**Bench tank for vertical electrophoresis of precast mini gels**

**Who needs it**
- Teaching and research labs that separate proteins on one or two small precast gels, several runs a day.
- Users want both gels in view, wells toward them, with little buffer to mix.

**What it must take**
- Precast cassette: 100 x 100 x 6.5 mm, gel 80 x 80 x 1 mm. Wells open at the top of the front face; an 80 mm wide slot opens low in the rear face.
- Standard DC supply with sockets for shrouded 4 mm plugs.
- Ordinary gel-loading pipette tips, from above.

**Targets**
- Bench space up to 370 x 110 mm, height up to 180 mm, loose cords excluded.
- Empty mass up to 1.5 kg.
- Up to 500 ml of buffer per gel.
- Usual run: 150 V, 160 mA, 35 minutes. Buffer starts at 20 °C and stays below 40 °C.
- Current passes through the gel, with no leak around it.
- One gel can be run alone.
- No tools. Up to 25 N to secure a gel, up to 50 N to open or close the tank.
- Stays together when carried full by hand.

**Safety**
- Rated 500 V DC, 100 W, to IEC 61010-1.
- A 12 mm test finger reaches no live metal, closed or while being opened.
- Loose parts put back in the wrong place must not let it run.

**Environment**
- Indoors, salt buffer, gas from the electrodes. Washed in water and mild detergent.

**Business**
- 8,000 a year.
- Works cost up to 65 US dollars, without the supply.

**Who makes it**
- A laboratory plastics firm with moulding, sheet cutting, machining and bench assembly. Regular suppliers cover castings, rubber, extrusions, sheet metal, turned parts, plating, printed parts and cable work.

## Design

**What the brief means in numbers**

A usual run puts in 150 V x 0.16 A x 2,100 s = 50 kJ. In 0.8 litre of buffer that is a rise of 15 K, to 35 °C with no heat lost. So I want about 400 ml per gel. The cassette must itself be the wall between two baths, because current may only cross the gel.

**1. Two chambers side by side**

- Back to back, one gel's wells face away from the user.
- One behind the other, the front gel hides the rear one. A chamber is about 64 mm deep at the rim, so two need some 125 mm against the 110 allowed.
- Side by side, the chambers sit at 122 mm pitch and both gels face forward.

Between floor and fill line a chamber measures about 124 x 48 x 90 mm, or about 535 ml. The cassette takes 58 ml of that. Clamp, walls and a dry overflow room bring it to an estimated 400 ml. The fill line is 103 mm above the bench, 4 mm over the cassette's short front plate. A weir 1 mm higher spills excess from the front bath into the side room.

**2. A soft U seal in front, a clamp behind**

A silicone gasket of 30 Shore A runs down both sides and across the foot of the cassette. Its 3 mm bead overlaps the cassette by 1.3 mm before the parts give. I estimate 110 to 120 N to close it, about 0.4 N per mm over 285 mm of bead.

Three ways to push:
- Screws: 2.8 mm of travel is 3.5 turns of an M5 thread, at several screws per gel.
- A wedge 90 mm long: at a friction of 0.3 on both faces it needs about 115 x (0.6 + 0.03) = 72 N.
- A hand lever with a cam: one pull. This wins.

**3. A cam that nearly holds itself**

The handle turns on two 4.6 mm pegs in the clamp plate. Behind the plate, two oval pegs swing up against pads on the tank's rear wall and drive the plate 2.8 mm forward. After 1.3 mm of bead and 0.2 mm of peg play, the open cassette has about 1.3 mm of freedom.

- Height of push: the bead's centre is (191 x 63.9 + 94 x 16) / 285 = 48 mm above the bench. The pads are met at 48 mm, so the push doesn't tip the plate.
- Holding: the cam contact is 5 mm below the pivot and 15.3 mm behind it. Friction holds from 5 / (15.3 + 2.3) = 0.28 upward.
- Wet parts may have 0.1. Then the tab, 93 mm above the pivot, is pushed back with 115 x (5 - 1.8) / 93 = 4 N. Two sprung tongues on the plate catch the handle, with an estimated hold of 7.5 N.
- Closing: 120 x (5 + 5.3) / 93 = 13 N, plus the latches.
- Oval peg: 60 N at 3.2 mm on a section modulus of 9.5 mm³ gives 20 MPa. Polycarbonate yields near 60 MPa, but the peg's sharp root and repeated loading aren't in that sum; a root radius and the peg's life have to be worked out before release. The latches flex by 1.5 x 2.9 x 1.6 / 21² = 1.6%, where polycarbonate stands about 2% repeatedly.

**4. Platinum only where it is needed**

The anode would dissolve in a lesser metal. A 0.254 mm platinum wire runs across the foot of the clamp plate, near the cassette's low slot. Each is about 220 mm long, so 0.0507 mm² x 220 mm x 21.45 mg/mm³ = 0.24 g. The cathode can be a stainless strip, which serves the cost aim. A PTFE sleeve covers the wire's upright run, so the working length lies under the gel.

The plate has a pin hole in both top corners, so one moulding serves left and right.

**5. The lid is the switch**

Fixed sockets on the tank would need an interlock switch beside salt buffer. Instead the lid carries the cords, and four 4 mm pins join only when it is on. The inner pins stand on the clamps, the outer ones on the tank.

- The pins' full diameter leaves the sockets after 22 - 1.5 - 10.4 - 0.4 = 9.7 mm of lift. Guards at the hood's ends and in front of its rear bulges start 0.5 mm above the rim, so the gap is then 10.2 mm, under the 12 mm finger. Without the rear guards, a bulge with no stand in it would leave 15 x 13 mm beside the tank and let the finger in.
- Each live socket lies 7 mm behind a 4.8 mm mouth in its cap.
- The caps are soft TPU and tilt in the lid, because the clamps' pins vary in position.
- If the clamps are swapped, their pins meet keys under the hood. The lid stays 15.5 mm up and nothing connects.
- A cassette put in back to front has its tall plate in front, 113 mm above the bench. Two long keys per chamber, at the ends of the wells, reach down to 100.5 mm. They clear the short front plate by 1.5 mm, but on the tall one they hold the lid 12.5 mm up. The pins are wholly out after 22 - 10.4 = 11.6 mm.
- If that lid tips toward the other gel, its far guard drops 0.5 mm to the rim, 158 mm from the nearer key. The inner pin is 150.5 mm from there and still has 13 x 150.5 / 158 - 0.5 = 11.9 mm, only 0.3 mm more than it needs, before tolerances. The other gel's inner pin, 117.5 mm from the guard, has 13 x 117.5 / 158 - 0.5 = 9.2 mm and can still connect. One pin is in front of the keys and one behind, so a lid tipped forward or back lifts one as it lowers the other.
- Each long key is a cross, which should take about 90 N before it buckles. The keys stand 6 mm out below the lid and dip 2.5 mm into the buffer, so they drip when the lid comes off.
- The cords turn down the rear wall. The hood is 159 mm high, which leaves 21 mm under the height limit for an upright cord and its bend.

**6. A white stand that also keys the lid**

The stand is a 2.5 mm ABS shell, open below to save mass. Its backdrop gives contrast behind the gels. Two uprights enter bulges at the lid's rear, so the lid fits one way. Two snap tongues hold the tank: 1.5 x 1.3 x 1.2 / 11.8² = 1.7% strain.

**Making it at 8,000 a year**

- Tank: injection-moulded acrylic. Cut sheet would mean cementing floor, walls, divider, seal walls, guides and pads by hand, against the cost aim. All ribs are drafted; small slides form the catches and fill marks.
- Stand, lid, plates, handles, centre cap: injection moulded. Lid grooves and wells lie along the pull; stand, plate and handle need side slides.
- Gaskets: compression-moulded silicone, flash kept off the bead.
- Cathodes: stamped and bent stainless 316, holes clear of the bends.
- Pins and sockets: turned brass, gold-plated.
- Socket caps, splice cover, cord boot: moulded over the soldered and crimped leads, leaving no gap to live metal.
- Bought: lantern springs, platinum wire, sleeves, M3 inserts, nuts and wave washers, screws, splices, feet, plugs, cords, labels.

**Putting it together**

1. Push the feet into the stand.
2. Set the inserts in the tank. Fit gaskets, cathodes and outer pins with their springs, then cement the centre cap.
3. Snap the tank into the stand.
4. Fit washer, nut, sleeved wire and pin to each plate. Spring the handle onto it.
5. Lower in the clamps.
6. Mould caps, cover and boot over the harness. Snap in the caps, lay the links in their grooves, cement the cover, screw on the boot, add labels.
7. Clamp two cassettes, test for leaks, fit the lid and test the insulation.

**Check against the brief**

- Size: met, 332 x 96.5 x 162.5 mm.
- Mass: about 1 kg estimated; to be weighed.
- Buffer: met, about 400 ml per gel; under 480 ml even before clamp and walls are taken off.
- Temperature: 35 °C worked for the usual run; to be tested. At the full 100 W the buffer would reach 40 °C in about 11 minutes.
- Leakage: to be tested. Estimated squeeze is 25 to 35% at the sides but 16% at the middle of the foot. A 6.0 mm cassette would get only 11 to 21%.
- Securing a gel: no tools, met; about 17 N estimated, to be tested. A free pull of 5 N tips the tank, so the user pinches tab and plate or steadies the tank.
- Lid: about 33 N estimated; to be tested.
- One gel alone: met, if the unused clamp is taken out. Left in, it is live and rises with the lid, which misses the need for finger safety. The tank needs a hand-released catch that holds each clamp down against the pull of its pin, about (33 - 2) / 4 = 8 N. Where it grips has to be worked out, as the tank's straight pull leaves no undercut in the chamber, and so has how a wet finger frees it. The model that follows doesn't have this catch, and its release waits for it.
- Finger safety: closed, met with or without the stand. While opening, met on a level lift, but missed with an unused clamp left in, as above. Missed too if one end is lifted first: the gap there is 10.2 x 268 / 150.5 = 18 mm before the near inner pin parts. Guards that overlap the rim, or pins that part sooner, must be drawn and the tilted lift then tested.
- 500 V, 100 W and IEC 61010-1: to be tested.
- Misplaced parts: met for swapped clamps and a reversed lid. Missed for a cassette put in back to front: the long keys hold off a level lid, but if it tips toward the other gel, that gel can run. The lid needs a stop against tipping, which isn't in the model yet.
- Carrying: snaps hold an estimated 34 N against the stand's own weight; to be tested.
- Washing: water and mild detergent suit these plastics; to be tested over life. Alcohol crazes the acrylic.
- Gas: a usual run makes about 42 ml of hydrogen. It leaves by 2.5 mm slots in the hood, whose flow is still to be worked out.
- Loading and supply: met; the handle's bridge is 14 mm behind the wells, and the cords end in shrouded 4 mm plugs.
- Cost: not costed. The single tank moulding, shared plate moulding, steel cathodes and short platinum runs serve it.

design.py (build123d, millimetres) builds the pieces and their assembly, and ends with product, the parts list, where each made piece names the folder of its shop programs. Its other words: bodies: what moves as one, the first standing still; joins: how the copies of a body hold; joints: a tree, each at 0 in the pose drawn; after: joints that move first; holds_by: the pair that keeps a setting, or hand, or load; lifts_off: kept on by its weight, or free to be pulled out; loose: taken away before the rest moves; flexible: thin and springy; stops: copies that meet at the end of a range; followers: pushed along until they touch; cables: drawn only; order: each copy with the way it comes from, and how far; show: about six seconds of the product at work; comes_out: pulls right out; prop: only held or worked on; limbs: a latch, tab or flap that bends as part of its piece; yearly: how many are made in a year; spec: the ratings, loads, sizes and flows of such a product; aside: pushed off its place meanwhile. Part 1 of 2:

FILE: design.py
"""Side-by-side vertical mini gel tank: two cassettes, two cam clamps, a lid that carries the leads."""
from functools import cache
from math import cos, radians, sin, sqrt, tan

from build123d import *

# Heights are above the bench; base, tank and lid keep the bench's centre as their origin.
DRAFT, RIB_DRAFT = 1, 0.6

# Tank
TANK_Z, TANK_WALL, TANK_R = 10, 3, 5
FLOOR = TANK_Z + TANK_WALL
TANK_X, TANK_FRONT, TANK_REAR = 124.5, -25, 21  # outside, at the bottom
END_LEAN, FRONT_LEAN, REAR_LEAN = 5, 3, 6
RIM_FRONT, RIM_REAR = 116, 125
RIM = [(-27, RIM_FRONT), (1, 122.5), (29, RIM_REAR)]
GRIP_X, GRIP_Y, GRIP_H, GRIP_WALL = 156.5, (-29.5, 32), 6, 2.5
BAY_X = 61  # centre of each chamber
SHELF, FILL = 111.7, 103
DIVIDER_T, HUMP_X, HUMP_WALL, HUMP_Z = 2.4, 4, 2.2, (111.5, 122)  # behind the gaskets the divider is a round-topped double wall
SEAT_Y, SEAT_T = -10, 2.4  # the wall that carries the gaskets
WINDOW, SILL = (44, 45), 18.5  # its openings: half width at sill and top
TOWER, FLUTE, FLUTE_TOP = 4, 2, 101  # half widths of the cathode pin's tower and of its coring
LEDGE_X, RIB_T = 12, 2
GUIDE_Z, GUIDE_PLAY = (24, 46), 0.4  # ramps that centre the cassette and stop the clamp's shoes
RAMP_Y, RAMP_Z = (4, 11), (17, 36)  # ramps that lead the clamp in from the end wall
FILL_MARK_X, FILL_MARK = 35, (14, 1)
SPRUE_Y = -14

# Cassette, gasket and cathode
CASSETTE, CASSETTE_T, CASSETTE_Y = 100, 6.5, -4.5
GEL, WELLS, WELL_PITCH = 80, 10, 7.5
GASKET_X, GASKET_Y, GASKET_WEB, GASKET_GRIP = 49.5, (-14, -6.2), 2, 0.2  # 30 Shore A, section
BEAD_X, BEAD_Z, BEAD_LEAD = 47, 16, 6
BEAD_H, BEAD_W = 3, (2.8, 1)  # drawn free, 1.3 into the cassette
STRIP_T, STRIP_W, STRIP_R, STRIP_DROP = 0.8, 6, 1.6, 17.5
STRIP_LEG, STRIP_HOLE, STRIP_END, HOLE_D = 43.5, 54, 57.5, 3.2

# Cam plate: origin at the foot of its front face
PLATE_Y = CASSETTE_Y + CASSETTE_T
PLATE_X, PLATE_D, PLATE_H, RAIL_W, PLATE_WALL, FLANGE = 48, 12, 115.5, 7, 2.5, 2
VEE, BAR_H, BAR_Y = (7.5, 13), 8, 8.5
HORN_X, HORN_W, HORN_H = 32, 8, 7  # stops of the shut handle
SHOE_X, PLATE_LEAD = 55.5, 1.2
LATCH_X, LATCH_Y, LATCH_Z, LATCH_ROOT = (-24, -1), (13.2, 23), (111.4, 114.3), 8  # the left of two tongues behind the bar
LATCH_H, LATCH_SLOPE, LATCH_W = 1.6, 40, 4  # their barbs catch behind the lobe of the shut handle
LATCH_RELIEF = 1.5  # the slit beside each tongue ends in a hole of this radius
PIVOT_Y, PIVOT_Z, PEG_D, PEG_PLAY = 4.2, 40, 4.6, 0.2
POST_X, POST_Y = 44.5, 5.3  # the anode pin
NUT_AF, NUT_H, NUT_ROOM = 5.5, 2.4, 5  # ISO 4032 M3
WASHER_D, WASHER_T = 7, 0.5  # DIN 137 M3: keeps the wire pressed on the nut as the plastic creeps
WASHER_SLOT = (8.3, 1.8)  # takes form B at its largest, 8 across and 1.6 high
WIRE_D, WIRE_Y, WIRE_Z, SLEEVE_D, SLEEVE_Z = 0.254, 9, 3.6, 1.2, (7, 103)
EYE, EYE_WEB, COMB_PITCH, COMB_RIBS = 1.4, 2, 16.5, 4  # the anode is tied through two eyes and lies in notched ribs

# Cam handle: origin on its pegs
ARM_X, CHEEK_X, PEG_X = (50.7, 55.5), 48.3, 41.5
FIN_Y, CHEEK_Y, CHEEK_TOP, NECK = (-10.5, -14.5), -2.6, 48, (-7.4, 71.5)
FIN_FOOT, FIN_BEVEL = -3.5, (4.5, 1.5)  # the bevel steers the cassette between the fins: at their foot and at the shoulder
BRIDGE_Y, BRIDGE_Z, BRIDGE_R = (6.6, 11), (79.5, 89), 1.2
TAB_X, TAB_RISE, TAB_R, LOBE = 19, 14, 17, 3
SWING = 22
HEEL_DROP, HEEL_R = 5, 2  # the oval peg's top is the cam: it lifts 2.8, and pushes level with the gasket's centre of pressure
OVAL = (-0.2, -1.2)  # to its foot, which meets the plate when the handle is open; under more force the tank's rim backs the arms
PAD_X, PAD_W = 46.5, 9  # the tank's pads, in line with the oval pegs
STOP_Z = OVAL[1] - HEEL_DROP
STOP = ((PLATE_D - PIVOT_Y + HEEL_R - STOP_Z * sin(radians(SWING))) / cos(radians(SWING)), STOP_Z)
HEEL = (STOP[0] - OVAL[0], -HEEL_DROP)
PEG_SPLIT = (HEEL_R - HEEL_DROP - PEG_D / 2) / 2  # between the round and the oval peg
ARM_BANDS = [(-20, PEG_SPLIT, CHEEK_X, (HEEL[0] + STOP[0]) / 2), (PEG_SPLIT, CHEEK_TOP, CHEEK_X, 0), (CHEEK_TOP, 130, ARM_X[0], sum(BRIDGE_Y) / 2)]  # z, z, x, y
AXLE = (PLATE_Y + PIVOT_Y, FLOOR + PIVOT_Z)

# 4 mm plug and socket: heights above the pin's seat
STEM_D, STEM_L, RELIEF_D, RELIEF_L = 3, 6.5, 2.3, 1.5  # M3
HEX_AF, HEX_H, PIN_D, PIN_H, NOSE_R, WAIST_D, WAIST = 6, 3, 3.9, 22, 1.5, 3.3, (10, 19)
LANTERN_D, LANTERN_T, LANTERN_RING, LEAVES = 4.2, 0.25, 0.6, 6
SOCKET_D, SOCKET_L, BORE_D, BORE_L, SOLDER_D, SOLDER_W = 6, 21.4, 4, 19, 5.2, 1.5
SOCKET_Z, MOUTH_Z, MOUTH_D = 10.4, 3.4, 4.8  # the live socket lies 7 behind the mouth of its cap
SHANK_D, SHANK_BARB, SHANK_GRIP, CAP_PLAY = 9.6, 0.6, 0.1, 0.4  # the soft cap plugs the lid's hole, and tilts in it to find its pin
WELL_Z, CAP_D, CAP_TOP, LEAD_Z = 22, 15, 34, 27
OUTER_CAP_TOP, OUTER_CAP_SLOPE = 36, 26
OUTER_WELL_Z, OUTER_WELL_D = 25, 21  # its floor runs out on the hood's slope, and drains the grooves
CATHODE = (BAY_X + STRIP_HOLE, -22, SHELF + STRIP_T)
ANODE = (BAY_X - POST_X, PLATE_Y + POST_Y, FLOOR + PLATE_H)

# Lid
LID_Z, LID_WALL, LID_Y, LID_TOP = 106.5, 2.5, (-36.5, 40.5), 159
HOOD_X, CROWN, POCKET_WALL = 135, 6.5, 2.1
BROW, RIDGE_Y, HOOD_R = 143, -6, (22, 60, 20)
WING_X, WING_STEP, WING_Z = 160.5, 0.7, (130, 129.5, 137.5)
LIP_X, LIP_H = 166, 3
THUMB_X, THUMB_W, THUMB_Z = 141, 29, 116
BULGE_X, BULGE_Y, BULGE_TOP = (111.5, 132.5), 49, 142
REST_X = (40, 92)  # ribs under the hood
GUARD_X, GUARD_GAP = (132.9, 134.6), 0.5  # the hood's ends go on down to the tank's rim, and keep a finger out until the pins have parted
KEY, KEY_Z = (2.4, 4.5), 135  # a cross that lands on the pin of a clamp in the wrong chamber
LONG_KEY_X, LONG_KEY_Y, LONG_KEY_Z = 37, (-10.5, -2.2), 100.5  # crosses at the ends of the wells, which land on a cassette that stands back to front
GROOVE_W, GROOVE_Y, GROOVE_Z, SIDE_GROOVE_Z = 3.4, 23, 153.4, 148.6
TAB_LEAD = 2  # a bevel under the long groove clears the tab of a handle that leans on its latches, or pushes it home
VENT_W, VENT_Y, VENT_X, END_VENT_X = 2.5, (-14, 16), (104, 101), 125
LINK_D, CORD_D = 2.6, 3.4
BOOT_X, BOOT_Y, BOOT_Z, BOOT_R, BOOT_FLANGE = 19, (19, 44), (145, 158.5), 4, 138
SPOUT, SPOUT_Y = [(16.5, 153), (7.5, 144), (5.8, 119.5)], 47.5  # half widths and heights, and its back
BOOT_CORES = [((0, 16.3), (21.7, 23.5), 151.5), ((8.8, 16.3), (26, 29.8), 155), ((5, 8.5), (32, 37), 155), ((5, 14), (36.2, 41.8), 155)]  # x, y, top
BOOT_SCREW, SCREW_D, SCREW_L, PILOT_D = (12, 33), 2.9, 9.5, 2.2
COVER, COVER_Z = (17.4, 11), (152.5, 161)
LABEL_T, TOP_LABEL = 0.15, ((-94, -44), (1, 13), (BROW, LID_TOP + 1))
REAR_LABELS = [((34 * side, 110 * side), (38, 42), (111, 135)) for side in (-1, 1)]

# Base
BASE_X, BASE_Y, BASE_Z, BASE_WALL, BASE_PLAY = 122.5, (-47.5, 42), 1, 2.5, 0.3
NOSE_Z, RAIL_TOP, RAIL_Y = 10.5, 28, (-31.5, 27.5)
ARCH_X, ARCH_H, BACKDROP_TOP = 96, 5, 107
UPRIGHT_FOOT, UPRIGHT_HEAD, UPRIGHT_TOP, UPRIGHT_D = (109, 119.5), (118, 128.8), 136, 10
SNAP_W, SNAP_T, SNAP_Z, SNAP_ROOT, BARB = 20, 1.3, 13.5, 25.3, 1.2  # a tongue in the middle of each rail
FOOT_X, FOOT_Y, FOOT_D, FOOT_H, FOOT_STEM = 103, (-38, 32), 10, 3, 6

# Leads
SPLICE_D, SPLICE_L, SPLICE_T = 3.8, 6, 2.4
RED_SPLICE, BLACK_SPLICE = (0, ANODE[1], ANODE[2] + LEAD_Z), (0, 28, 150)
LAID_Z, CORD_X, CORD_Y = GROOVE_Z + CORD_D / 2, 2.1, 43.8  # where the leads enter the boot, and where the cords leave it
TAIL = 5
RED_PLUG, BLACK_PLUG = (-45, 105, 5), (-50, 125, 5)
SIDES = (-1, 1)


def lean(angle, height):
    return height * tan(radians(angle))


def front_y(z):
    """The outside of the tank's front wall at this height."""
    return TANK_FRONT - lean(FRONT_LEAN, z - TANK_Z)


def rear_y(z):
    return TANK_REAR + lean(REAR_LEAN, z - TANK_Z)


def off_wall(side, points):
    """Points (y, z) from (distance, z) outside the tank's front wall (side -1) or rear wall (side 1)."""
    return [((rear_y(z) if side > 0 else front_y(z)) + side * out, z) for out, z in points]


def about(middle, half):
    return middle - half, middle + half


def block(x, y, tip, root, taper=RIB_DRAFT, radius=0):
    """A drafted rib or pocket that spans x and y at height tip, and widens toward height root."""
    grow = lean(taper, abs(tip - root))
    size = abs(x[1] - x[0]) + 2 * grow, abs(y[1] - y[0]) + 2 * grow
    with BuildPart() as part:
        with BuildSketch(Plane((sum(x) / 2, sum(y) / 2, root), x_dir=(1, 0, 0), z_dir=(0, 0, tip - root))):
            RectangleRounded(*size, radius + grow) if radius else Rectangle(*size)
        extrude(amount=abs(tip - root), taper=taper)
    return part.part


def prism(points, x):
    """A side outline (y, z), drawn out over the span x."""
    with BuildPart() as part:
        with BuildSketch(Plane.YZ.offset(min(x))):
            with BuildLine():
                Polyline(points, close=True)
            make_face()
        extrude(amount=abs(x[1] - x[0]), dir=(1, 0, 0))
    return part.part


def turned(points):
    """A half outline (r, z), revolved about z."""
    with BuildPart() as part:
        with BuildSketch(Plane.XZ):
            with BuildLine():
                Polyline(points, close=True)
            make_face()
        revolve(axis=Axis.Z)
    return part.part


def tub(inset):
    """The tank's tapered body, inset from its outside."""
    with BuildPart() as part:
        for z in (TANK_Z + inset, RIM_REAR + 2):
            with BuildSketch(Plane.XY.offset(z)), Locations((0, (front_y(z) + rear_y(z)) / 2)):
                RectangleRounded(2 * (TANK_X + lean(END_LEAN, z - TANK_Z) - inset), rear_y(z) - front_y(z) - 2 * inset, TANK_R - inset)
        loft(ruled=True)
        fillet(part.edges().group_by(Axis.Z)[0], 1 if inset else 1.5)
    return part.part


def under_rim(drop=0):
    """All that lies under the tank's rim, which rises in an arc from front to rear."""
    front, middle, rear = ((y, z - drop) for y, z in RIM)
    with BuildPart() as part:
        with BuildSketch(Plane.YZ):
            with BuildLine():
                ThreePointArc(front, middle, rear)
                Polyline(rear, (90, rear[1]), (90, -50), (-90, -50), (-90, front[1]), front)
            make_face()
        extrude(amount=220, both=True)
    return part.part


def seat_window(inset=0):
    """The U-shaped opening in the gasket wall, about a chamber's centre."""
    low, high = WINDOW[0] - inset, WINDOW[1] - inset
    with BuildPart() as part:
        with BuildSketch(Plane.XZ.offset(-SEAT_Y)) as outline:
            Polygon((-low, SILL + inset), (low, SILL + inset), (high, SHELF + 1), (-high, SHELF + 1), align=None)
            fillet(outline.vertices().group_by(Axis.Y)[0], 4 - inset)
        extrude(amount=5, both=True)
    return part.part


def seat_wall(half, grip=0, foot=TANK_Z):
    """The gasket wall of one chamber; with a grip, the narrower groove in the gasket."""
    with BuildPart() as part:
        add(block(about(0, half), about(SEAT_Y, SEAT_T / 2 - grip), SHELF, foot))
        add(seat_window(), mode=Mode.SUBTRACT)
    return part.part


def hump(inset):
    """The divider behind the gasket wall; inset, its coring, which is open below and behind."""
    half, (front, rear) = HUMP_X - inset, (z - inset for z in HUMP_Z)
    with BuildPart() as part:
        add(block(about(0, half), (SEAT_Y + 0.6 * inset, 40), rear + 1, TANK_Z - 1))
        add(prism([(SEAT_Y - 2, front), (42, rear), (42, 130), (SEAT_Y - 2, 130)], (-10, 10)), mode=Mode.SUBTRACT)
        fillet(part.faces().sort_by(Axis.Z)[-1].edges().sort_by(SortBy.LENGTH)[-2:], half - 0.3)
    return part.part


def guide(side):
    """Beside the cassette, about a chamber's centre. Its top leads the clamp's shoe to the rear and the cassette inward."""
    (low, high), x = GUIDE_Z, CASSETTE / 2 + GUIDE_PLAY + lean(RIB_DRAFT, GUIDE_Z[1] - FLOOR)
    rear = PLATE_Y - 0.1 - lean(RIB_DRAFT, high - FLOOR)
    with BuildPart() as part:
        add(block((x, x + RIB_T), (SEAT_Y, rear), high, TANK_Z))
        add(prism([(SEAT_Y, high), (PLATE_Y, low), (PLATE_Y, high + 1), (SEAT_Y, high + 1)], about(x, 5)), mode=Mode.SUBTRACT)
        chamfer(max(part.faces(), key=lambda face: face.normal_at().Z * face.area).edges().sort_by(Axis.X)[0], 1.3)
    return part.part if side > 0 else part.part.mirror(Plane.YZ)


@cache
def tank_room():
    """The space inside the tank: two chambers and their overflow rooms."""
    x, y, _ = CATHODE
    pad_y, pad_z, shoe = AXLE[0] + HEEL[0] + HEEL_R, AXLE[1] + HEEL[1], BAY_X + SHOE_X + GUIDE_PLAY
    pad = [(pad_y - lean(RIB_DRAFT, 12), pad_z - 12), (30, pad_z - 12), (30, pad_z + 9), (pad_y + 2, pad_z + 9), (pad_y + lean(RIB_DRAFT, 3), pad_z + 3)]
    with BuildPart() as wall:
        add(block(about(0, GRIP_X), about(SEAT_Y, SEAT_T / 2), SHELF, TANK_Z))
        with Locations([(side * BAY_X, 0) for side in SIDES]):
            add(seat_window(), mode=Mode.SUBTRACT)
        add([block(about(0, DIVIDER_T / 2), (-40, SEAT_Y), CATHODE[2], TANK_Z), hump(0)])
    with BuildPart() as ramps:
        with BuildSketch(Plane.XZ):
            Polygon((shoe - 0.1, TANK_Z), (TANK_X, TANK_Z), (TANK_X, RAMP_Z[1]), (shoe + 0.1, RAMP_Z[0]), align=None)
        extrude(amount=20, both=True)
        add([block((0, GRIP_X), about(at, RIB_T / 2), RAMP_Z[1] + 1, TANK_Z) for at in RAMP_Y], mode=Mode.INTERSECT)
    with BuildPart() as fittings:
        add(block(about(x, TOWER), (-40, y + TOWER), SHELF, TANK_Z))
        add(block((x - RIB_T, x), (y, SEAT_Y), FILL + 1, TANK_Z))  # overflow weir
        add(block(about(LEDGE_X, RIB_T / 2), (-40, y + TOWER), SHELF, TANK_Z))  # carries the cathode's inner tab
        add(ramps.part)
        for side in SIDES:
            add(Pos(BAY_X, 0) * guide(side))
            peg = BAY_X + side * PAD_X
            add(prism(pad, about(peg, PAD_W)) & block(about(peg, PAD_W / 2), (0, 40), pad_z + 10, pad_z - 13))
    with BuildPart() as room:
        add(tub(TANK_WALL))
        add([wall.part, fittings.part, fittings.part.mirror(Plane.YZ)], mode=Mode.SUBTRACT)
    return room.part


def grip_form(inset, z, height):
    """The plan of the tank's end handles, drafted from z."""
    with BuildPart() as part:
        with BuildSketch(Plane.XY.offset(z)) as plan:
            Circle(GRIP_X - inset)
            with Locations((0, sum(GRIP_Y) / 2)):
                Rectangle(3 * GRIP_X, GRIP_Y[1] - GRIP_Y[0] - 2 * inset, mode=Mode.INTERSECT)
            fillet(plan.vertices().filter_by(lambda v: abs(v.Y) > 1), 4 - inset)
        extrude(amount=height, taper=DRAFT)
    return part.part


@cache
def make_tank():
    x, y, _ = CATHODE
    catch = [(1, SNAP_Z - BARB - 1.15), (-BARB - 0.1, SNAP_Z - 0.05), (-BARB, SNAP_Z + 2), (1, SNAP_Z + 4.5)]
    with BuildPart() as grips:
        add(grip_form(0, RIM_REAR + 1, -20))
        add([under_rim(GRIP_H), grip_form(GRIP_WALL + 0.2, RIM_FRONT - GRIP_H - 1, 20) & under_rim(GRIP_WALL)], mode=Mode.SUBTRACT)
    with BuildPart() as tank:
        add([tub(0), grips.part])
        add(under_rim(), mode=Mode.INTERSECT)
        add([tank_room(), hump(HUMP_WALL)], mode=Mode.SUBTRACT)
        for side in SIDES:
            add(prism(off_wall(side, catch), about(0, SNAP_W / 2 + 0.3)), mode=Mode.SUBTRACT)
            add(block(about(side * x, FLUTE), (-40, y + TOWER - RIB_T), FLUTE_TOP, TANK_Z - 1), mode=Mode.SUBTRACT)
            add(block(about(side * x, FLUTE - 0.2), (-40, y - TOWER - 0.4), SHELF - 2.5, FLUTE_TOP - 1), mode=Mode.SUBTRACT)
            with Locations((side * x, y, SHELF)):
                Cylinder(2, STEM_L + 1, align=(Align.CENTER, Align.CENTER, Align.MAX), mode=Mode.SUBTRACT)  # M3 insert
            with Locations((side * FILL_MARK_X, front_y(FILL), FILL)):
                Box(FILL_MARK[0], 0.8, FILL_MARK[1], mode=Mode.SUBTRACT)
    return tank.part


@cache
def make_gasket():
    """At 110 to 120 N the bead is squeezed 25 to 35% at the sides and 16% at the middle of its foot; tank and clamp give the rest."""
    face, (root, tip) = GASKET_Y[1], (w / 2 for w in BEAD_W)
    with BuildPart() as gasket:
        with BuildLine() as path:
            FilletPolyline([(side * BEAD_X, face, z) for side, z in ((-1, SHELF), (-1, BEAD_Z), (1, BEAD_Z), (1, SHELF))], radius=4)
        with BuildSketch(Plane.XY.offset(SHELF)) as bead:
            with Locations((-BEAD_X, face)):
                Polygon((-root, 0), (root, 0), (tip, BEAD_H), (-tip, BEAD_H), align=None)
            fillet(bead.vertices().group_by(Axis.Y)[-1], tip)
        sweep(path=path.line)
        add(prism([(face + 0.3, SHELF), (face + BEAD_H + 0.3, SHELF - BEAD_LEAD), (face + BEAD_H + 0.3, SHELF)], about(0, BAY_X)), mode=Mode.SUBTRACT)  # lead-in
        with Locations((0, GASKET_Y[0], FLOOR)):
            Box(2 * GASKET_X, face - GASKET_Y[0], SHELF - FLOOR, align=(Align.CENTER, Align.MIN, Align.MIN))
        add([seat_window(GASKET_WEB), seat_wall(BAY_X, GASKET_GRIP)], mode=Mode.SUBTRACT)
    return gasket.part


@cache
def make_cathode():
    """Origin under the tabs, midway between their holes."""
    top, low = STRIP_T / 2, STRIP_T / 2 - STRIP_DROP
    with BuildPart() as strip:
        with BuildSketch(Plane.XZ):
            with BuildLine():
                FilletPolyline((-STRIP_END, top), (-STRIP_LEG, top), (-STRIP_LEG, low), (STRIP_LEG, low), (STRIP_LEG, top), (STRIP_END, top), radius=STRIP_R + STRIP_T / 2)
                offset(amount=STRIP_T / 2, side=Side.BOTH)
            make_face()
            Rectangle(2 * STRIP_END, 4 * STRIP_DROP, mode=Mode.INTERSECT)
        extrude(amount=STRIP_W / 2, both=True)
        with GridLocations(2 * STRIP_HOLE, 1, 2, 1):
            Hole(HOLE_D / 2)
    return strip.part


@cache
def make_centre_cap():
    """Pins the cathodes' inner tabs and keeps the gaskets down. Origin on its underside, between the pegs."""
    rear = SEAT_Y - CATHODE[1] - 1
    with BuildPart() as cap:
        with BuildSketch() as plan:
            with Locations((0, -5)):
                Rectangle(2 * LEDGE_X + RIB_T, rear + 5, align=(Align.CENTER, Align.MIN))
            with Locations((0, rear)):
                Rectangle(2 * (BAY_X - WINDOW[1] + GASKET_WEB), 4, align=(Align.CENTER, Align.MAX))
            fillet(plan.vertices(), 1)
        extrude(amount=TANK_WALL)
        for side in SIDES:
            add(block(about(side * (DIVIDER_T / 2 + 1.3), 0.9), (4, rear - 3), -8, 0))  # saddle over the divider
        with GridLocations(2 * (BAY_X - STRIP_HOLE), 1, 2, 1):
            Cone(1.3, 1.5, 8, align=(Align.CENTER, Align.CENTER, Align.MAX))
            with Locations((0, 0, TANK_WALL)):
                Cone(1.6, 2.2, 1.2, align=(Align.CENTER, Align.CENTER, Align.MAX), mode=Mode.SUBTRACT)
    return cap.part


def plate_window():
    """The opening of the cam plate, drafted toward the front, and the cassette's lead-in on the rails."""
    x = PLATE_X - RAIL_W + lean(DRAFT, PLATE_D)
    with BuildPart() as part:
        with BuildSketch(Plane((0, 0, 0), x_dir=(-1, 0, 0), z_dir=(0, 1, 0))):
            Polygon((-x, VEE[1]), (0, VEE[0]), (x, VEE[1]), (x, PLATE_H + 20), (-x, PLATE_H + 20), align=None)
        extrude(amount=PLATE_D, taper=DRAFT)
        bar = [(BAR_Y, PLATE_H - BAR_H), (PLATE_D, PLATE_H - BAR_H - 0.1), (PLATE_D, PLATE_H + 30), (BAR_Y, PLATE_H + 30)]
        add(prism(bar, about(0, PLATE_X)), mode=Mode.SUBTRACT)
        add(prism([(0, PLATE_H - 2), (PLATE_LEAD, PLATE_H), (0, PLATE_H)], about(0, PLATE_X)))
    return part.part


def plate_channel():
    """What the side core forms in the right rail: channel, nut pocket, pivot hole and the anode's eyes."""
    top, nut = PLATE_H - PLATE_WALL, about(POST_Y, NUT_AF / 2 + 0.1)
    side = Plane((PLATE_X, 0, 0), x_dir=(0, -1, 0), z_dir=(-1, 0, 0))
    with BuildPart() as part:
        for low, high in ((FLANGE, PIVOT_Z - 4), (PIVOT_Z + 4, top - NUT_ROOM - 1.5)):
            with BuildSketch(side), Locations((-PLATE_D / 2, (low + high) / 2)):
                Rectangle(PLATE_D - 2 * FLANGE, high - low)
            extrude(amount=RAIL_W - PLATE_WALL, taper=DRAFT)
        with BuildSketch(side), Locations((-WIRE_Y - 0.1, PIVOT_Z)):
            Rectangle(1.6, 10)
        extrude(amount=RAIL_W - PLATE_WALL - 0.3, taper=DRAFT)
        with BuildSketch(side), Locations((-POST_Y, top - NUT_ROOM)):
            Rectangle(nut[1] - nut[0] - 0.6, 5)
        extrude(amount=2.5, taper=DRAFT)
        with BuildSketch(side):
            with Locations((-POST_Y, top - NUT_ROOM / 2)):
                Rectangle(nut[1] - nut[0], NUT_ROOM)
            with Locations((-POST_Y, top)):
                Rectangle(*WASHER_SLOT, align=(Align.CENTER, Align.MAX))
            with Locations((-PIVOT_Y, PIVOT_Z)):
                Circle((PEG_D + PEG_PLAY) / 2)
            with Locations((-WIRE_Y, WIRE_Z + WIRE_D / 2 + EYE_WEB / 2)), GridLocations(1, EYE_WEB + EYE, 1, 2):
                Rectangle(EYE, EYE)
        extrude(amount=RAIL_W + 0.5)
    return part.part


def plate_foot():
    """The recess under the V-shaped shelf, with the notched ribs in which the anode lies."""
    x = PLATE_X - RAIL_W
    with BuildPart() as part:
        with BuildSketch(Plane.XZ.offset(-PLATE_D)):
            Polygon((-x, -2), (x, -2), (x, VEE[1] - PLATE_WALL), (0, VEE[0] - PLATE_WALL), (-x, VEE[1] - PLATE_WALL), align=None)
            with GridLocations(COMB_PITCH, 1, COMB_RIBS, 1):
                Rectangle(1.3, 2 * VEE[1], mode=Mode.SUBTRACT)
        extrude(amount=PLATE_D - PLATE_WALL, taper=DRAFT)
        with Locations((0, WIRE_Y - WIRE_D / 2, WIRE_Z)):
            Box(COMB_PITCH * COMB_RIBS, PLATE_D, 1.2, align=(Align.CENTER, Align.MIN, Align.CENTER))
    return part.part


def latch():
    """The left tongue and its barb: a steep face holds the shut handle, a gentle one lets it pass."""
    (root, tip), (front, rear), (low, high), slope = LATCH_X, LATCH_Y, LATCH_Z, radians(LATCH_SLOPE)
    lobe = BRIDGE_Z[0] - LOBE + 2 * TAB_R * (sqrt(1 + (LOBE / TAB_X) ** 2) - 1)
    y, z = PIVOT_Y + BRIDGE_Y[1] - BRIDGE_R * (1 - sin(slope)), PIVOT_Z + lobe + BRIDGE_R * (1 - cos(slope))  # where it touches the lobe
    barb = [(front + 0.1, high - 1), (y - 1.2, z - 1.2 * tan(slope)), (y + LATCH_H / tan(slope), z + LATCH_H), (rear - 0.1, high + 1), (rear, high - 1)]
    with BuildPart() as part:
        add(block((root - LATCH_ROOT, tip), LATCH_Y, high, low, DRAFT))
        add(block((root - LATCH_ROOT, root + LATCH_RELIEF), (PLATE_D - 1, rear), high, low, DRAFT))
        with Locations((root + LATCH_RELIEF, PLATE_D + LATCH_RELIEF - 0.1, low)):
            Cone(LATCH_RELIEF, LATCH_RELIEF + lean(DRAFT, high - low), high - low, align=(Align.CENTER, Align.CENTER, Align.MIN), mode=Mode.SUBTRACT)
        add(prism(barb, (root, 0)) & block((tip - LATCH_W, tip - 0.2), (0, 30), z + LATCH_H + 1, high - 1, DRAFT))
        fillet(part.edges().sort_by(Axis.Z)[-1], 0.8)
        add(prism([(PLATE_D, low), (rear + 1, low), (rear + 1, low + lean(DRAFT, rear + 1 - PLATE_D))], about(0, PLATE_X)), mode=Mode.SUBTRACT)
    return part.part


def post_holes():
    """A square hole in each top corner, so that one moulding serves left and right."""
    with BuildPart() as holes, Locations([(side * POST_X, POST_Y, PLATE_H) for side in SIDES]):
        Box(HOLE_D, HOLE_D, 2 * PLATE_WALL, rotation=(0, 0, 45))
    return holes.solids()


@cache
def make_cam_plate():
    horn_rear = PIVOT_Y + BRIDGE_Y[0] - 0.05
    with BuildPart() as plate:
        add(prism([(0, 0), (PLATE_D, lean(RIB_DRAFT, PLATE_D)), (PLATE_D, PLATE_H), (0, PLATE_H)], about(0, PLATE_X)))
        add([plate_window(), plate_foot(), plate_channel(), plate_channel().mirror(Plane.YZ)], mode=Mode.SUBTRACT)
        add([block(about(side * HORN_X, HORN_W / 2), (BAR_Y + 0.1, horn_rear), PLATE_H + HORN_H, PLATE_H) for side in SIDES])
        add(post_holes(), mode=Mode.SUBTRACT)
        with BuildSketch(Plane.XZ.offset(-PLATE_D)):  # shoes
            Polygon((PLATE_X - 1, 0.2), (SHOE_X, 0.6), (SHOE_X, FLANGE - 0.2), (PLATE_X - 1, FLANGE - 0.05), align=None)
            mirror(about=Plane.YZ)
        extrude(amount=PLATE_D, dir=(0, -1, 0))
        add([latch(), latch().mirror(Plane.YZ)])
    return plate.part


def arm_outline():
    """The handle's arm from the side: a straight fin in front, a corner behind for the oval peg, a neck up to the bridge."""
    rear, low, high, toe = BRIDGE_Y[1] + 0.3, BRIDGE_Z[0] - 0.3, BRIDGE_Z[1] + 0.3, STOP[1] - HEEL_R - 1.2
    foot, heel = (FIN_Y[0], FIN_FOOT), (HEEL[0] + HEEL_R - 0.2, HEEL[1])
    elbow = heel[0] - lean(25, 17 - heel[1]), 17
    with BuildSketch() as outline:
        with BuildLine():
            FilletPolyline(foot, (FIN_Y[1], high), (rear, high), radius=15)
            FilletPolyline((rear, high), (rear, low), (NECK[0], low), NECK, elbow,
                           heel, (heel[0] - lean(10, heel[1] - toe), toe), (0, foot[1]), foot, radius=(1.8, 5, 20, 10, HEEL_R, 2, 6))
        make_face()
    return outline.sketch


def between_arms():
    """Half the room between the arms, drafted both ways from each band's crest. The bevelled fins centre the cassette."""
    with BuildPart() as part:
        for low, high, x, crest in ARM_BANDS:
            fin = max(ARM_X[0], x + 0.2)
            with BuildSketch(Plane.XY.offset(low)):
                Polygon((0, -40), (fin + lean(RIB_DRAFT, 40), -40), (fin, CHEEK_Y), (x + lean(RIB_DRAFT, crest - CHEEK_Y), CHEEK_Y + 0.1),
                        (x, crest), (x + lean(RIB_DRAFT, 45 - crest), 45), (0, 45), align=None)
            extrude(amount=high - low)
        for y, z, size in zip(FIN_Y, (FIN_FOOT - 0.5, BRIDGE_Z[1]), FIN_BEVEL):
            with BuildSketch(Plane.XY.offset(z)), Locations((ARM_X[0], y)):
                Polygon((-1, -1), (size + 1, -1), (-1, size + 1), align=None)
        loft(ruled=True)
    return part.part


@cache
def make_cam_handle():
    (inner, outer), (front, rear), (low, high) = ARM_X, BRIDGE_Y, BRIDGE_Z
    with BuildPart() as arm:
        with BuildSketch(Plane.YZ.offset(CHEEK_X)):
            add(arm_outline())
        extrude(amount=outer - CHEEK_X)
        draft(arm.faces().filter_by(Axis.X, reverse=True), Plane.YZ.offset(CHEEK_X), RIB_DRAFT)
        fillet(arm.faces().sort_by(Axis.X)[-1].edges().sort_by(Axis.Y)[0], 1.4)  # up the front and over the shoulder
        add(between_arms(), mode=Mode.SUBTRACT)
        with BuildSketch(Plane.YZ.offset(outer)):  # pockets between the ribs
            Polygon((-2, -1), (11, -6.2), (12, -4), (3.2, 15), (-2, 15), align=None)
            Polygon((-5, 17), (2.6, 17), (-1.2, 34), (-5, 34), align=None)
            Polygon((-7, 36), (-1.6, 36), (-5.7, 54), (-7, 54), align=None)
        extrude(amount=-2.8, mode=Mode.SUBTRACT)
        with BuildSketch(Plane.YZ.offset(PEG_X)):
            Circle(PEG_D / 2)
            SlotCenterPoint((Vector(HEEL) + Vector(STOP)) / 2, HEEL, 2 * HEEL_R)
        extrude(amount=ARM_X[0] - PEG_X)
        chamfer(arm.edges().group_by(Axis.X)[0].sort_by(Axis.Y)[0], 0.6)  # lead-in of the round peg
    with BuildPart() as handle:
        with BuildSketch(Plane.XZ.offset(-rear)):
            with BuildLine():
                ends = inner + 1
                for z, rise, radius in ((high, TAB_RISE, TAB_R), (low, -LOBE, 2 * TAB_R)):
                    FilletPolyline((-ends, z), (-TAB_X, z), (0, z + rise), (TAB_X, z), (ends, z), radius=radius)
                for side in SIDES:
                    Line((side * ends, low), (side * ends, high))
            make_face()
        extrude(amount=rear - front)
        fillet([e for e in handle.edges().filter_by(Axis.Y, reverse=True) if abs(e.center().X) < inner], BRIDGE_R)
        with Locations((0, front + 1.2 - 36, high - 1)):
            Torus(26, 10, mode=Mode.SUBTRACT)  # thumb dish
        add([arm.part, arm.part.mirror(Plane.YZ)])
    return handle.part


def pin_outline():
    r, corner = PIN_D / 2, HEX_AF / sqrt(3) + 0.1
    return [(0, -STEM_L), (STEM_D / 2 - 0.4, -STEM_L), (STEM_D / 2, 0.4 - STEM_L), (STEM_D / 2, -RELIEF_L), (RELIEF_D / 2, -RELIEF_L), (RELIEF_D / 2, 0),
            (corner, 0), (corner, HEX_H), (r, HEX_H), (r, WAIST[0]), (WAIST_D / 2, WAIST[0]), (WAIST_D / 2, WAIST[1]), (r, WAIST[1]), (r, PIN_H), (0, PIN_H)]


@cache
def make_pin():
    """4 mm plug on an M3 stem; origin under the hexagon."""
    with BuildPart() as pin:
        add(turned(pin_outline()))
        fillet(pin.edges().group_by(Axis.Z)[-1], NOSE_R)
        with BuildSketch():
            RegularPolygon(HEX_AF / 2, 6, major_radius=False)
        extrude(amount=PIN_H, both=True, mode=Mode.INTERSECT)
    return pin.part


def socket_outline():
    r, (low, high) = SOCKET_D / 2, about(LEAD_Z - SOCKET_Z, SOLDER_W / 2)
    return [(r - 0.1, 0), (r, 0.1), (r, low), (SOLDER_D / 2, low), (SOLDER_D / 2, high), (r, high), (r, SOCKET_L), (0, SOCKET_L)]


@cache
def make_socket():
    """4 mm socket, 19 deep; its lead is wound into the groove and soldered. Origin at its mouth."""
    bore = BORE_D / 2
    return turned([*socket_outline(), (0, BORE_L + 0.6 + lean(20, bore - 0.1)), (bore - 0.1, BORE_L + 0.6), (bore - 0.1, BORE_L), (bore, BORE_L), (bore, 0.4), (bore + 0.4, 0)])


# Caps, cover and boot are moulded solid over the sockets and splices. They fuse with the leads' PVC, so no gap leads in to live metal.
def lead(diameter, *points):
    with BuildPart() as part:
        with BuildLine() as path:
            FilletPolyline(points, radius=0.75 * diameter) if points[2:] else Line(points)
        with BuildSketch(Plane(points[0], z_dir=Vector(points[1]) - Vector(points[0]))):
            Circle(diameter / 2)
        sweep(path=path.wire())
    return part.part


def splice_form():
    """A three-way crimp: a link at each end, the cord behind."""
    with BuildPart() as part:
        Cylinder(SPLICE_D / 2, SPLICE_L, rotation=(0, 90, 0))
        Cylinder(SPLICE_D / 2 - 0.1, SPLICE_T, rotation=(-90, 0, 0), align=(Align.CENTER, Align.CENTER, Align.MIN))
    return part.part


def cap_insert():
    return Pos(0, 0, SOCKET_Z) * turned([(0, 0), *socket_outline()]) + lead(LINK_D, (0, 0, LEAD_Z), (0, CAP_D / 2 + TAIL, LEAD_Z))


def cap(seat, top, slope):
    """A head in the lid's well, and a barbed shank that shrouds the socket. Origin at the pin's seat."""
    r, shank, barb, mouth = CAP_D / 2, SHANK_D / 2, seat - POCKET_WALL, MOUTH_D / 2
    with BuildPart() as part:
        add(turned([(mouth + 1, MOUTH_Z), (shank - 0.4, MOUTH_Z), (shank - 0.1, barb - 3), (shank + SHANK_BARB, barb - 0.4), (shank + SHANK_BARB, barb), (shank, barb),
                    (shank, seat), (r - lean(RIB_DRAFT, LEAD_Z - seat), seat), (r, LEAD_Z), (r - 0.3, LEAD_Z + 15), (0, LEAD_Z + 15), (0, SOCKET_Z), (mouth, SOCKET_Z), (mouth + 0.06, MOUTH_Z + 1)]))
        add(prism([(-CAP_D, top - lean(slope, CAP_D)), (CAP_D, top + lean(slope, CAP_D)), (CAP_D, 50), (-CAP_D, 50)], about(0, CAP_D)), mode=Mode.SUBTRACT)
        fillet(part.faces().sort_by(Axis.Z)[-1].edges(), 3)
        add(cap_insert(), mode=Mode.SUBTRACT)
    return part.part


@cache
def make_socket_cap():
    return cap(WELL_Z, CAP_TOP, 0)


@cache
def make_outer_socket_cap():
    """Its top follows the hood's slope."""
    return cap(OUTER_WELL_Z, OUTER_CAP_TOP, OUTER_CAP_SLOPE)


def pillow(x, y, z, waist, corner, edge):
    """A block with a rounded top, drafted both ways from its waist."""
    with BuildPart() as part:
        with BuildSketch(Plane.XY.offset(waist)) as plan, Locations((sum(x) / 2, sum(y) / 2)):
            RectangleRounded(x[1] - x[0], y[1] - y[0], corner)
        for end in z:
            extrude(plan.sketch, amount=end - waist, taper=DRAFT)
        fillet(part.edges().group_by(Axis.Z)[-1], edge)
    return part.part


def cover_insert():
    x = COVER[0] / 2 + TAIL
    return splice_form() + lead(LINK_D, (-x, 0, 0), (x, 0, 0)) + lead(CORD_D, (0, 0, 0), (0, COVER[1] / 2 + TAIL, 0))


@cache
def make_splice_cover():
    """Origin in the middle of the red splice."""
    with BuildPart() as cover:
        add(pillow(about(0, COVER[0] / 2 - 0.15), about(0, COVER[1] / 2 - 0.15), [z - RED_SPLICE[2] for z in COVER_Z], 0, 4.5, 3.5))
        add(cover_insert(), mode=Mode.SUBTRACT)
    return cover.part


def boot_link(side):
    """A black link's way through the boot."""
    return [(side * (BOOT_X + TAIL), GROOVE_Y, LAID_Z), (side * 8, GROOVE_Y, LAID_Z), (side * 5.5, *BLACK_SPLICE[1:]), (side * SPLICE_L / 2, *BLACK_SPLICE[1:])]


def boot_cord(side):
    """The way of the red cord (-1) over the black splice, or of the black cord (1) from it, and down the spout."""
    y, z = (BOOT_Y[0] - TAIL, LAID_Z) if side < 0 else (BLACK_SPLICE[1] + SPLICE_T, BLACK_SPLICE[2])
    return [(0, y, z), (0, BOOT_SCREW[1], z), (side * CORD_X, CORD_Y, z), (side * CORD_X, CORD_Y, SPOUT[-1][1] - TAIL)]


def boot_insert():
    return Pos(BLACK_SPLICE) * splice_form() + [part for side in SIDES for part in (lead(LINK_D, *boot_link(side)), lead(CORD_D, *boot_cord(side)))]


@cache
def make_cord_boot():
    """A head that is screwed into the lid's seat, with a flange and a T-shaped spout on the rear wall."""
    (seat, top), (shoulder, _), tip = BOOT_Z, SPOUT[0], SPOUT[-1][1]
    wall = [(LID_Y[1] - 0.5 + lean(DRAFT, seat - z), z) for z in (seat, tip - 1)]
    with BuildPart() as spout:
        with BuildSketch(Plane.XZ.offset(-LID_Y[1] + 1)):
            with BuildLine():
                half = [(shoulder - 0.1, top - 0.1), *SPOUT]
                FilletPolyline(*half[::-1], *[(-x, z) for x, z in half], radius=(14, 4, 3, 3, 4, 14))
                Line(half[-1], (-half[-1][0], tip))
            make_face()
        extrude(amount=-15)
        split(bisect_by=Plane((0, SPOUT_Y, top), z_dir=(0, 1, -lean(DRAFT, 1))), keep=Keep.BOTTOM)
        fillet(spout.faces().sort_by(Axis.Y)[-1].edges().sort_by(Axis.Z)[1:], 2.5)
    with BuildPart() as boot:
        add(pillow(about(0, BOOT_X - 0.2), (BOOT_Y[0] + 0.2, BOOT_Y[1]), (BOOT_FLANGE, top), LAID_Z, BOOT_R, 3))
        with BuildSketch(Plane.XZ), Locations((0, BOOT_FLANGE + 0.1)):  # the flange's round corners
            RectangleRounded(2 * BOOT_X + 1, 40, 8, align=(Align.CENTER, Align.MIN))
        extrude(amount=-SPOUT_Y, mode=Mode.INTERSECT)
        add(spout.part)
        add([prism([*wall, (0, tip - 1), (0, seat)], about(0, BOOT_X)), boot_insert()], mode=Mode.SUBTRACT)
        for side in SIDES:
            add([block([side * u for u in x], y, z, tip - 1) for x, y, z in BOOT_CORES], mode=Mode.SUBTRACT)
            with Locations((side * BOOT_SCREW[0], BOOT_SCREW[1], seat)):
                Cone(PILOT_D / 2 + 0.1, PILOT_D / 2 - 0.05, SCREW_L - 1, align=(Align.CENTER, Align.CENTER, Align.MIN), mode=Mode.SUBTRACT)
    return boot.part


def crowned(section):
    """A section (y, z) at the lid's middle, swept along the lid's crown."""
    with BuildPart() as part:
        for side in (-1, 0, 1):
            with BuildSketch(Plane.YZ.offset(side * (HOOD_X + 5))), Locations((0, -CROWN * abs(side))):
                add(section)
        loft()
    return part.part


def hood_section(inset):
    low = LID_Z - 10
    with BuildSketch() as section:
        with BuildLine():
            FilletPolyline((LID_Y[0] - lean(DRAFT, 10), low), (LID_Y[0] + lean(DRAFT, BROW - LID_Z), BROW), (RIDGE_Y, LID_TOP),
                           (LID_Y[1] - lean(DRAFT, LID_TOP - LID_Z), LID_TOP), (LID_Y[1] + lean(DRAFT, 10), low), radius=HOOD_R)
            Line((LID_Y[0] - lean(DRAFT, 10), low), (LID_Y[1] + lean(DRAFT, 10), low))
        make_face()
        if inset:
            offset(amount=-inset, kind=Kind.INTERSECTION)
    return section.sketch


@cache
def lid_body(inset):
    """Hood, wings and rear bulges as one solid, inset from the lid's outside."""
    low, rise = LID_Z - bool(inset), LID_TOP + 1 - LID_Z
    with BuildPart() as hood:
        add(crowned(hood_section(inset)))
        add(block(about(0, HOOD_X - inset - lean(DRAFT, rise) / 2), (-60, 60), LID_TOP + 1, low, DRAFT), mode=Mode.INTERSECT)
        if not inset:
            fillet([e for e in hood.edges() if abs(e.center().X) > HOOD_X - 2 and e.center().Z > low + 1], 2)
    with BuildPart() as wings:
        side = inset + WING_STEP + lean(DRAFT, 34)
        add(block(about(0, WING_X - inset - lean(DRAFT, 34)), (LID_Y[0] + side, LID_Y[1] - side), LID_Z + 34, low, DRAFT, 3.5 - inset))
        with BuildSketch(Plane.YZ):
            with BuildLine():
                ends = (LID_Y[0] - 1, WING_Z[0] - inset), (LID_Y[1] + 1, WING_Z[2] - inset)
                ThreePointArc(ends[0], (0, WING_Z[1] - inset), ends[1])
                Polyline(ends[1], (ends[1][0], LID_TOP), (ends[0][0], LID_TOP), ends[0])
            make_face()
        extrude(amount=LIP_X, both=True, mode=Mode.SUBTRACT)
        if not inset:
            fillet(wings.faces().sort_by(Axis.Z)[-1].edges(), 1.5)
    with BuildPart() as bulge:
        add(block((BULGE_X[0] + inset + 0.6, BULGE_X[1] - inset - 0.6), (20, BULGE_Y - inset - 0.6), BULGE_TOP - inset, low, DRAFT, 4.5 - inset))
        fillet(bulge.edges().group_by(Axis.Z)[-1], 4 - inset)
    with BuildPart() as body:
        add([hood.part, wings.part, bulge.part, bulge.part.mirror(Plane.YZ)])
    return body.part


def well(seat, radius, wall):
    """The room for a cap and the hole for its shank; with a wall, the swelling under them. Origin at the pin's seat."""
    r, hole, top = radius + wall, SHANK_D / 2 - SHANK_GRIP, CAP_TOP + 10
    floor = [(0, seat - wall)] if wall else [(0, seat - 3), (hole, seat - 3), (hole, seat)]
    return turned([*floor, (r - 0.15, seat - wall), (r + 0.5, top), (0, top)])


def lid_pockets(wall):
    """Grooves, seats and socket wells in the lid's top; with a wall, the swellings under them."""
    half, top = GROOVE_W / 2 + wall, LID_TOP + 5
    x, y, z = CATHODE
    with BuildSketch() as groove:
        Polygon((GROOVE_Y - half, GROOVE_Z - wall), (GROOVE_Y + half, GROOVE_Z - wall), (GROOVE_Y + half + 0.3, top), (GROOVE_Y - half - 0.3, top), align=None)
        if wall:
            chamfer(groove.vertices().group_by(Axis.Y)[0].sort_by(Axis.X)[0], TAB_LEAD)
    ramp = [(y, z + LEAD_Z - 1.7 - wall), (y + 8 + wall / 2, z + LEAD_Z - 1.7 - wall), (8 + wall / 2, SIDE_GROOVE_Z - wall), (40, SIDE_GROOVE_Z - wall), (40, top), (y, top)]
    pockets = [crowned(groove.sketch) & block(about(0, x), (0, 40), 130, top + 1),
               block(about(0, half), (VENT_Y[0] - 4 - wall, GROOVE_Y), GROOVE_Z - wall, top, DRAFT),
               block(about(0, ANODE[0]), about(ANODE[1], COVER[1] / 2 + 0.05 + wall), COVER_Z[0] - wall, top, DRAFT),
               block(about(0, BOOT_X + wall), (BOOT_Y[0] - wall, 60), BOOT_Z[0] - wall, top, DRAFT, BOOT_R + wall)]
    for side in SIDES:
        pockets.append(prism(ramp, about(side * x, 8)) & block(about(side * x, half), (y, GROOVE_Y + half + 0.1), z + 20, top + 1))
        pockets.append(Pos(side * x, y, z) * well(OUTER_WELL_Z, OUTER_WELL_D / 2, wall))
        pockets.append(Pos(side * ANODE[0], *ANODE[1:]) * well(WELL_Z, CAP_D / 2 + CAP_PLAY, wall))
    return pockets


@cache
def lid_room():
    """The space under the lid, less the finger guards, the keys, and the ribs that centre it and rest on the tank's rim."""
    front, rear = front_y(RIM_FRONT) - 0.3, rear_y(RIM_REAR) + 0.3
    rests = ([(-40, LID_Z + 1), (-35, LID_Z + 1), (front - 0.1, RIM_FRONT - 3), (front, RIM_FRONT), (front + 3, RIM_FRONT), (front + 4, LID_TOP), (-40, LID_TOP)],
             [(45, LID_Z + 8), (39, LID_Z + 8), (rear + 0.1, RIM_REAR - 3), (rear, RIM_REAR), (rear - 3, RIM_REAR), (rear - 4, LID_TOP), (45, LID_TOP)])
    with BuildPart() as room:
        add(lid_body(LID_WALL))
        for swelling in lid_pockets(POCKET_WALL):
            add(swelling, mode=Mode.SUBTRACT)
        add([prism(rest, about(side * x, 3)) & block(about(side * x, 0.6), (-50, 50), LID_Z, LID_TOP + 1) for rest in rests for x in REST_X for side in SIDES], mode=Mode.SUBTRACT)
        for side in SIDES:
            add(block([side * x for x in GUARD_X], (-50, 50), RIM_FRONT, LID_TOP) - under_rim(-GUARD_GAP), mode=Mode.SUBTRACT)
            # In front of the bulge, which is open below when the tank is out of its stand
            add(block([side * x for x in (BULGE_X[0], sum(GUARD_X) / 2)], about(rear_y(RIM_REAR) - TANK_WALL / 2, 0.8), RIM_REAR + GUARD_GAP, LID_TOP), mode=Mode.SUBTRACT)
            for dx, dy in ((KEY[0], 0.7), (0.7, KEY[1])):
                add(block(about(side * (BAY_X + POST_X), dx), about(ANODE[1], dy), KEY_Z, LID_TOP), mode=Mode.SUBTRACT)
    return room.part

def long_keys():
    """They pass over a cassette's short front plate, but land on the tall one. Their roots end within the hood's wall."""
    inside = crowned(hood_section(LID_WALL / 2))
    webs = (0.7, LONG_KEY_Y), (3, about(-7, 0.7))
    return [block(about(side * BAY_X + end * LONG_KEY_X, half), y, LONG_KEY_Z, LID_TOP) & inside for side in SIDES for end in SIDES for half, y in webs]


@cache
def make_lid():
    half, top = VENT_W / 2, LID_TOP + 2
    with BuildPart() as openings:
        thumb = block((THUMB_X, LIP_X + THUMB_W), about(1, THUMB_W / 2), THUMB_Z, top, 2, THUMB_W / 2 - 1)
        add(thumb.fillet(4, thumb.edges().group_by(Axis.Z)[0]))
        add(block((GROOVE_W + 2, VENT_X[0]), about(VENT_Y[0], half), BROW, top, DRAFT))
        add(block((BOOT_X + 10, VENT_X[1] + half), about(VENT_Y[1], half), BROW, top, DRAFT))
        add(block(about(VENT_X[1], half), (2, VENT_Y[1]), BROW, top, DRAFT))
        add(block(about(END_VENT_X, half), (4, GROOVE_Y), BROW + 2, top, DRAFT))
        with Locations((*BOOT_SCREW, BOOT_Z[0])):
            Cylinder(SCREW_D / 2 + 0.15, 3 * POCKET_WALL)
    with BuildPart() as lid:
        add(block(about(0, LIP_X), (LID_Y[0] - 0.6, LID_Y[1] + 0.6), LID_Z + LIP_H, LID_Z, DRAFT, 6))
        fillet(lid.edges().group_by(Axis.Z)[-1], 0.5)
        add(lid_body(0))
        add(lid_room(), mode=Mode.SUBTRACT)
        add(long_keys())
        for pocket in lid_pockets(0):
            add(pocket, mode=Mode.SUBTRACT)
        add([openings.part, openings.part.mirror(Plane.YZ)], mode=Mode.SUBTRACT)
    return lid.part


def base_body(inset):
    """Front rail, cradle and rear rail, inset from the base's outside."""
    low = BASE_Z - 8
    with BuildPart() as body:
        with BuildSketch(Plane.YZ):
            with BuildLine():
                points = [(BASE_Y[0] - 0.3, low), (BASE_Y[0] + 0.4, NOSE_Z), (RAIL_Y[0], RAIL_TOP), (front_y(RAIL_TOP) - BASE_PLAY, RAIL_TOP), (TANK_FRONT - BASE_PLAY, TANK_Z),
                          (TANK_REAR + BASE_PLAY, TANK_Z), (rear_y(RAIL_TOP) + BASE_PLAY, RAIL_TOP), (RAIL_Y[1], RAIL_TOP), (BASE_Y[1] - 0.4, NOSE_Z), (BASE_Y[1] + 0.3, low)]
                Polyline(points, close=True)
            make_face()
            if inset:
                offset(amount=-inset, kind=Kind.INTERSECTION)
        extrude(amount=BASE_X + 5, both=True)
        add(block(about(0, BASE_X - inset - lean(2, RAIL_TOP)), (-60, 60), RAIL_TOP + 1, BASE_Z - bool(inset), 2), mode=Mode.INTERSECT)
        if not inset:
            along = body.edges().filter_by(Axis.X)
            fillet([e for e in along if e.center().Z > BASE_Z + 1 and not RAIL_Y[0] + 1 < e.center().Y < RAIL_Y[1] - 1], 7)
            ends = [e for e in body.edges() if abs(e.center().X) > BASE_X - 2 and e.center().Z > BASE_Z + 1]
            fillet([e for e in ends if not RAIL_Y[0] + 5 < e.center().Y < RAIL_Y[1] - 4], 4)
    return body.part


def backdrop_slab(near, far, top, half):
    """A slab that leans with the tank's rear wall."""
    return prism([(rear_y(z) + BASE_PLAY + d, z) for d, z in ((near, BASE_Z), (far, BASE_Z), (far, top), (near, top))], about(0, half))


def upright(inset, low, y):
    """The right upright's outline, inset, drafted from y toward the rear."""
    (x0, x1), (x2, x3) = UPRIGHT_FOOT, UPRIGHT_HEAD
    with BuildPart() as part:
        with BuildSketch() as outline:
            Polygon((-x1, low), (-x0, low), (-x2, UPRIGHT_TOP), (-x3, UPRIGHT_TOP), align=None)
            offset(amount=lean(DRAFT, rear_y(UPRIGHT_TOP) - y) - inset, kind=Kind.INTERSECTION)
            if not inset:
                fillet(outline.vertices().group_by(Axis.Y)[-1], 4)
        extrude(amount=BASE_Y[1] + 5 - y, taper=DRAFT)
    return Plane((0, y, 0), x_dir=(-1, 0, 0), z_dir=(0, 1, 0)) * part.part


def upright_pocket(y=15):
    return upright(2.3, RAIL_TOP + 2, y) & backdrop_slab(-150, UPRIGHT_D - BASE_WALL, UPRIGHT_TOP + 5, 150)


def snap_window(side, top):
    """The slits beside a snap tongue, the window under it and the relief that thins it."""
    x, thin = SNAP_W / 2, BASE_PLAY + SNAP_T
    (near, _), (far, _), *back = off_wall(side, [(-2, TANK_Z), (BASE_PLAY + BASE_WALL + 0.4, SNAP_ROOT), (thin, SNAP_ROOT), (thin, BASE_Z)])
    with BuildPart() as part:
        with BuildSketch(Plane.XZ.offset(-near)):
            half = [(x + 2, BASE_Z), (x + 1.6, SNAP_ROOT), (x + 0.2, SNAP_ROOT), (x, top)]
            Polygon(*half, *[(-u, v) for u, v in half[::-1]], align=None)
        extrude(amount=abs(far - near), dir=(0, side, 0))
        add(prism([*back, (far, BASE_Z), (far, SNAP_ROOT)], about(0, x + 1)))
    return part.part


@cache
def base_room():
    """The space under the base, with the arch, less the sockets of the feet."""
    with BuildPart() as room:
        add(base_body(BASE_WALL))
        with BuildSketch(Plane.XZ.offset(-BASE_Y[0] - 4)):
            with BuildLine():
                ThreePointArc((-ARCH_X, BASE_Z), (0, BASE_Z + ARCH_H), (ARCH_X, BASE_Z))
                Polyline((ARCH_X, BASE_Z), (ARCH_X, 0), (-ARCH_X, 0), (-ARCH_X, BASE_Z))
            make_face()
        extrude(amount=4)
        add([block(about(side * (sum(UPRIGHT_FOOT) / 2 + 1), 2.8), about(rear_y(RAIL_TOP) + UPRIGHT_D / 2, 2.4), RAIL_TOP + 1.7, TANK_Z + 5) for side in SIDES])
        with BuildSketch(Plane.XY.offset(FOOT_H)), Locations([(side * FOOT_X, y) for side in SIDES for y in FOOT_Y]):
            RegularPolygon(FOOT_STEM / 2 + 1.5, 8, major_radius=False)
            RegularPolygon(FOOT_STEM / 2 - 0.1, 8, major_radius=False, mode=Mode.SUBTRACT)  # eight flats grip the rubber stem
        extrude(amount=RAIL_TOP - FOOT_H, taper=-RIB_DRAFT, mode=Mode.SUBTRACT)
    return room.part
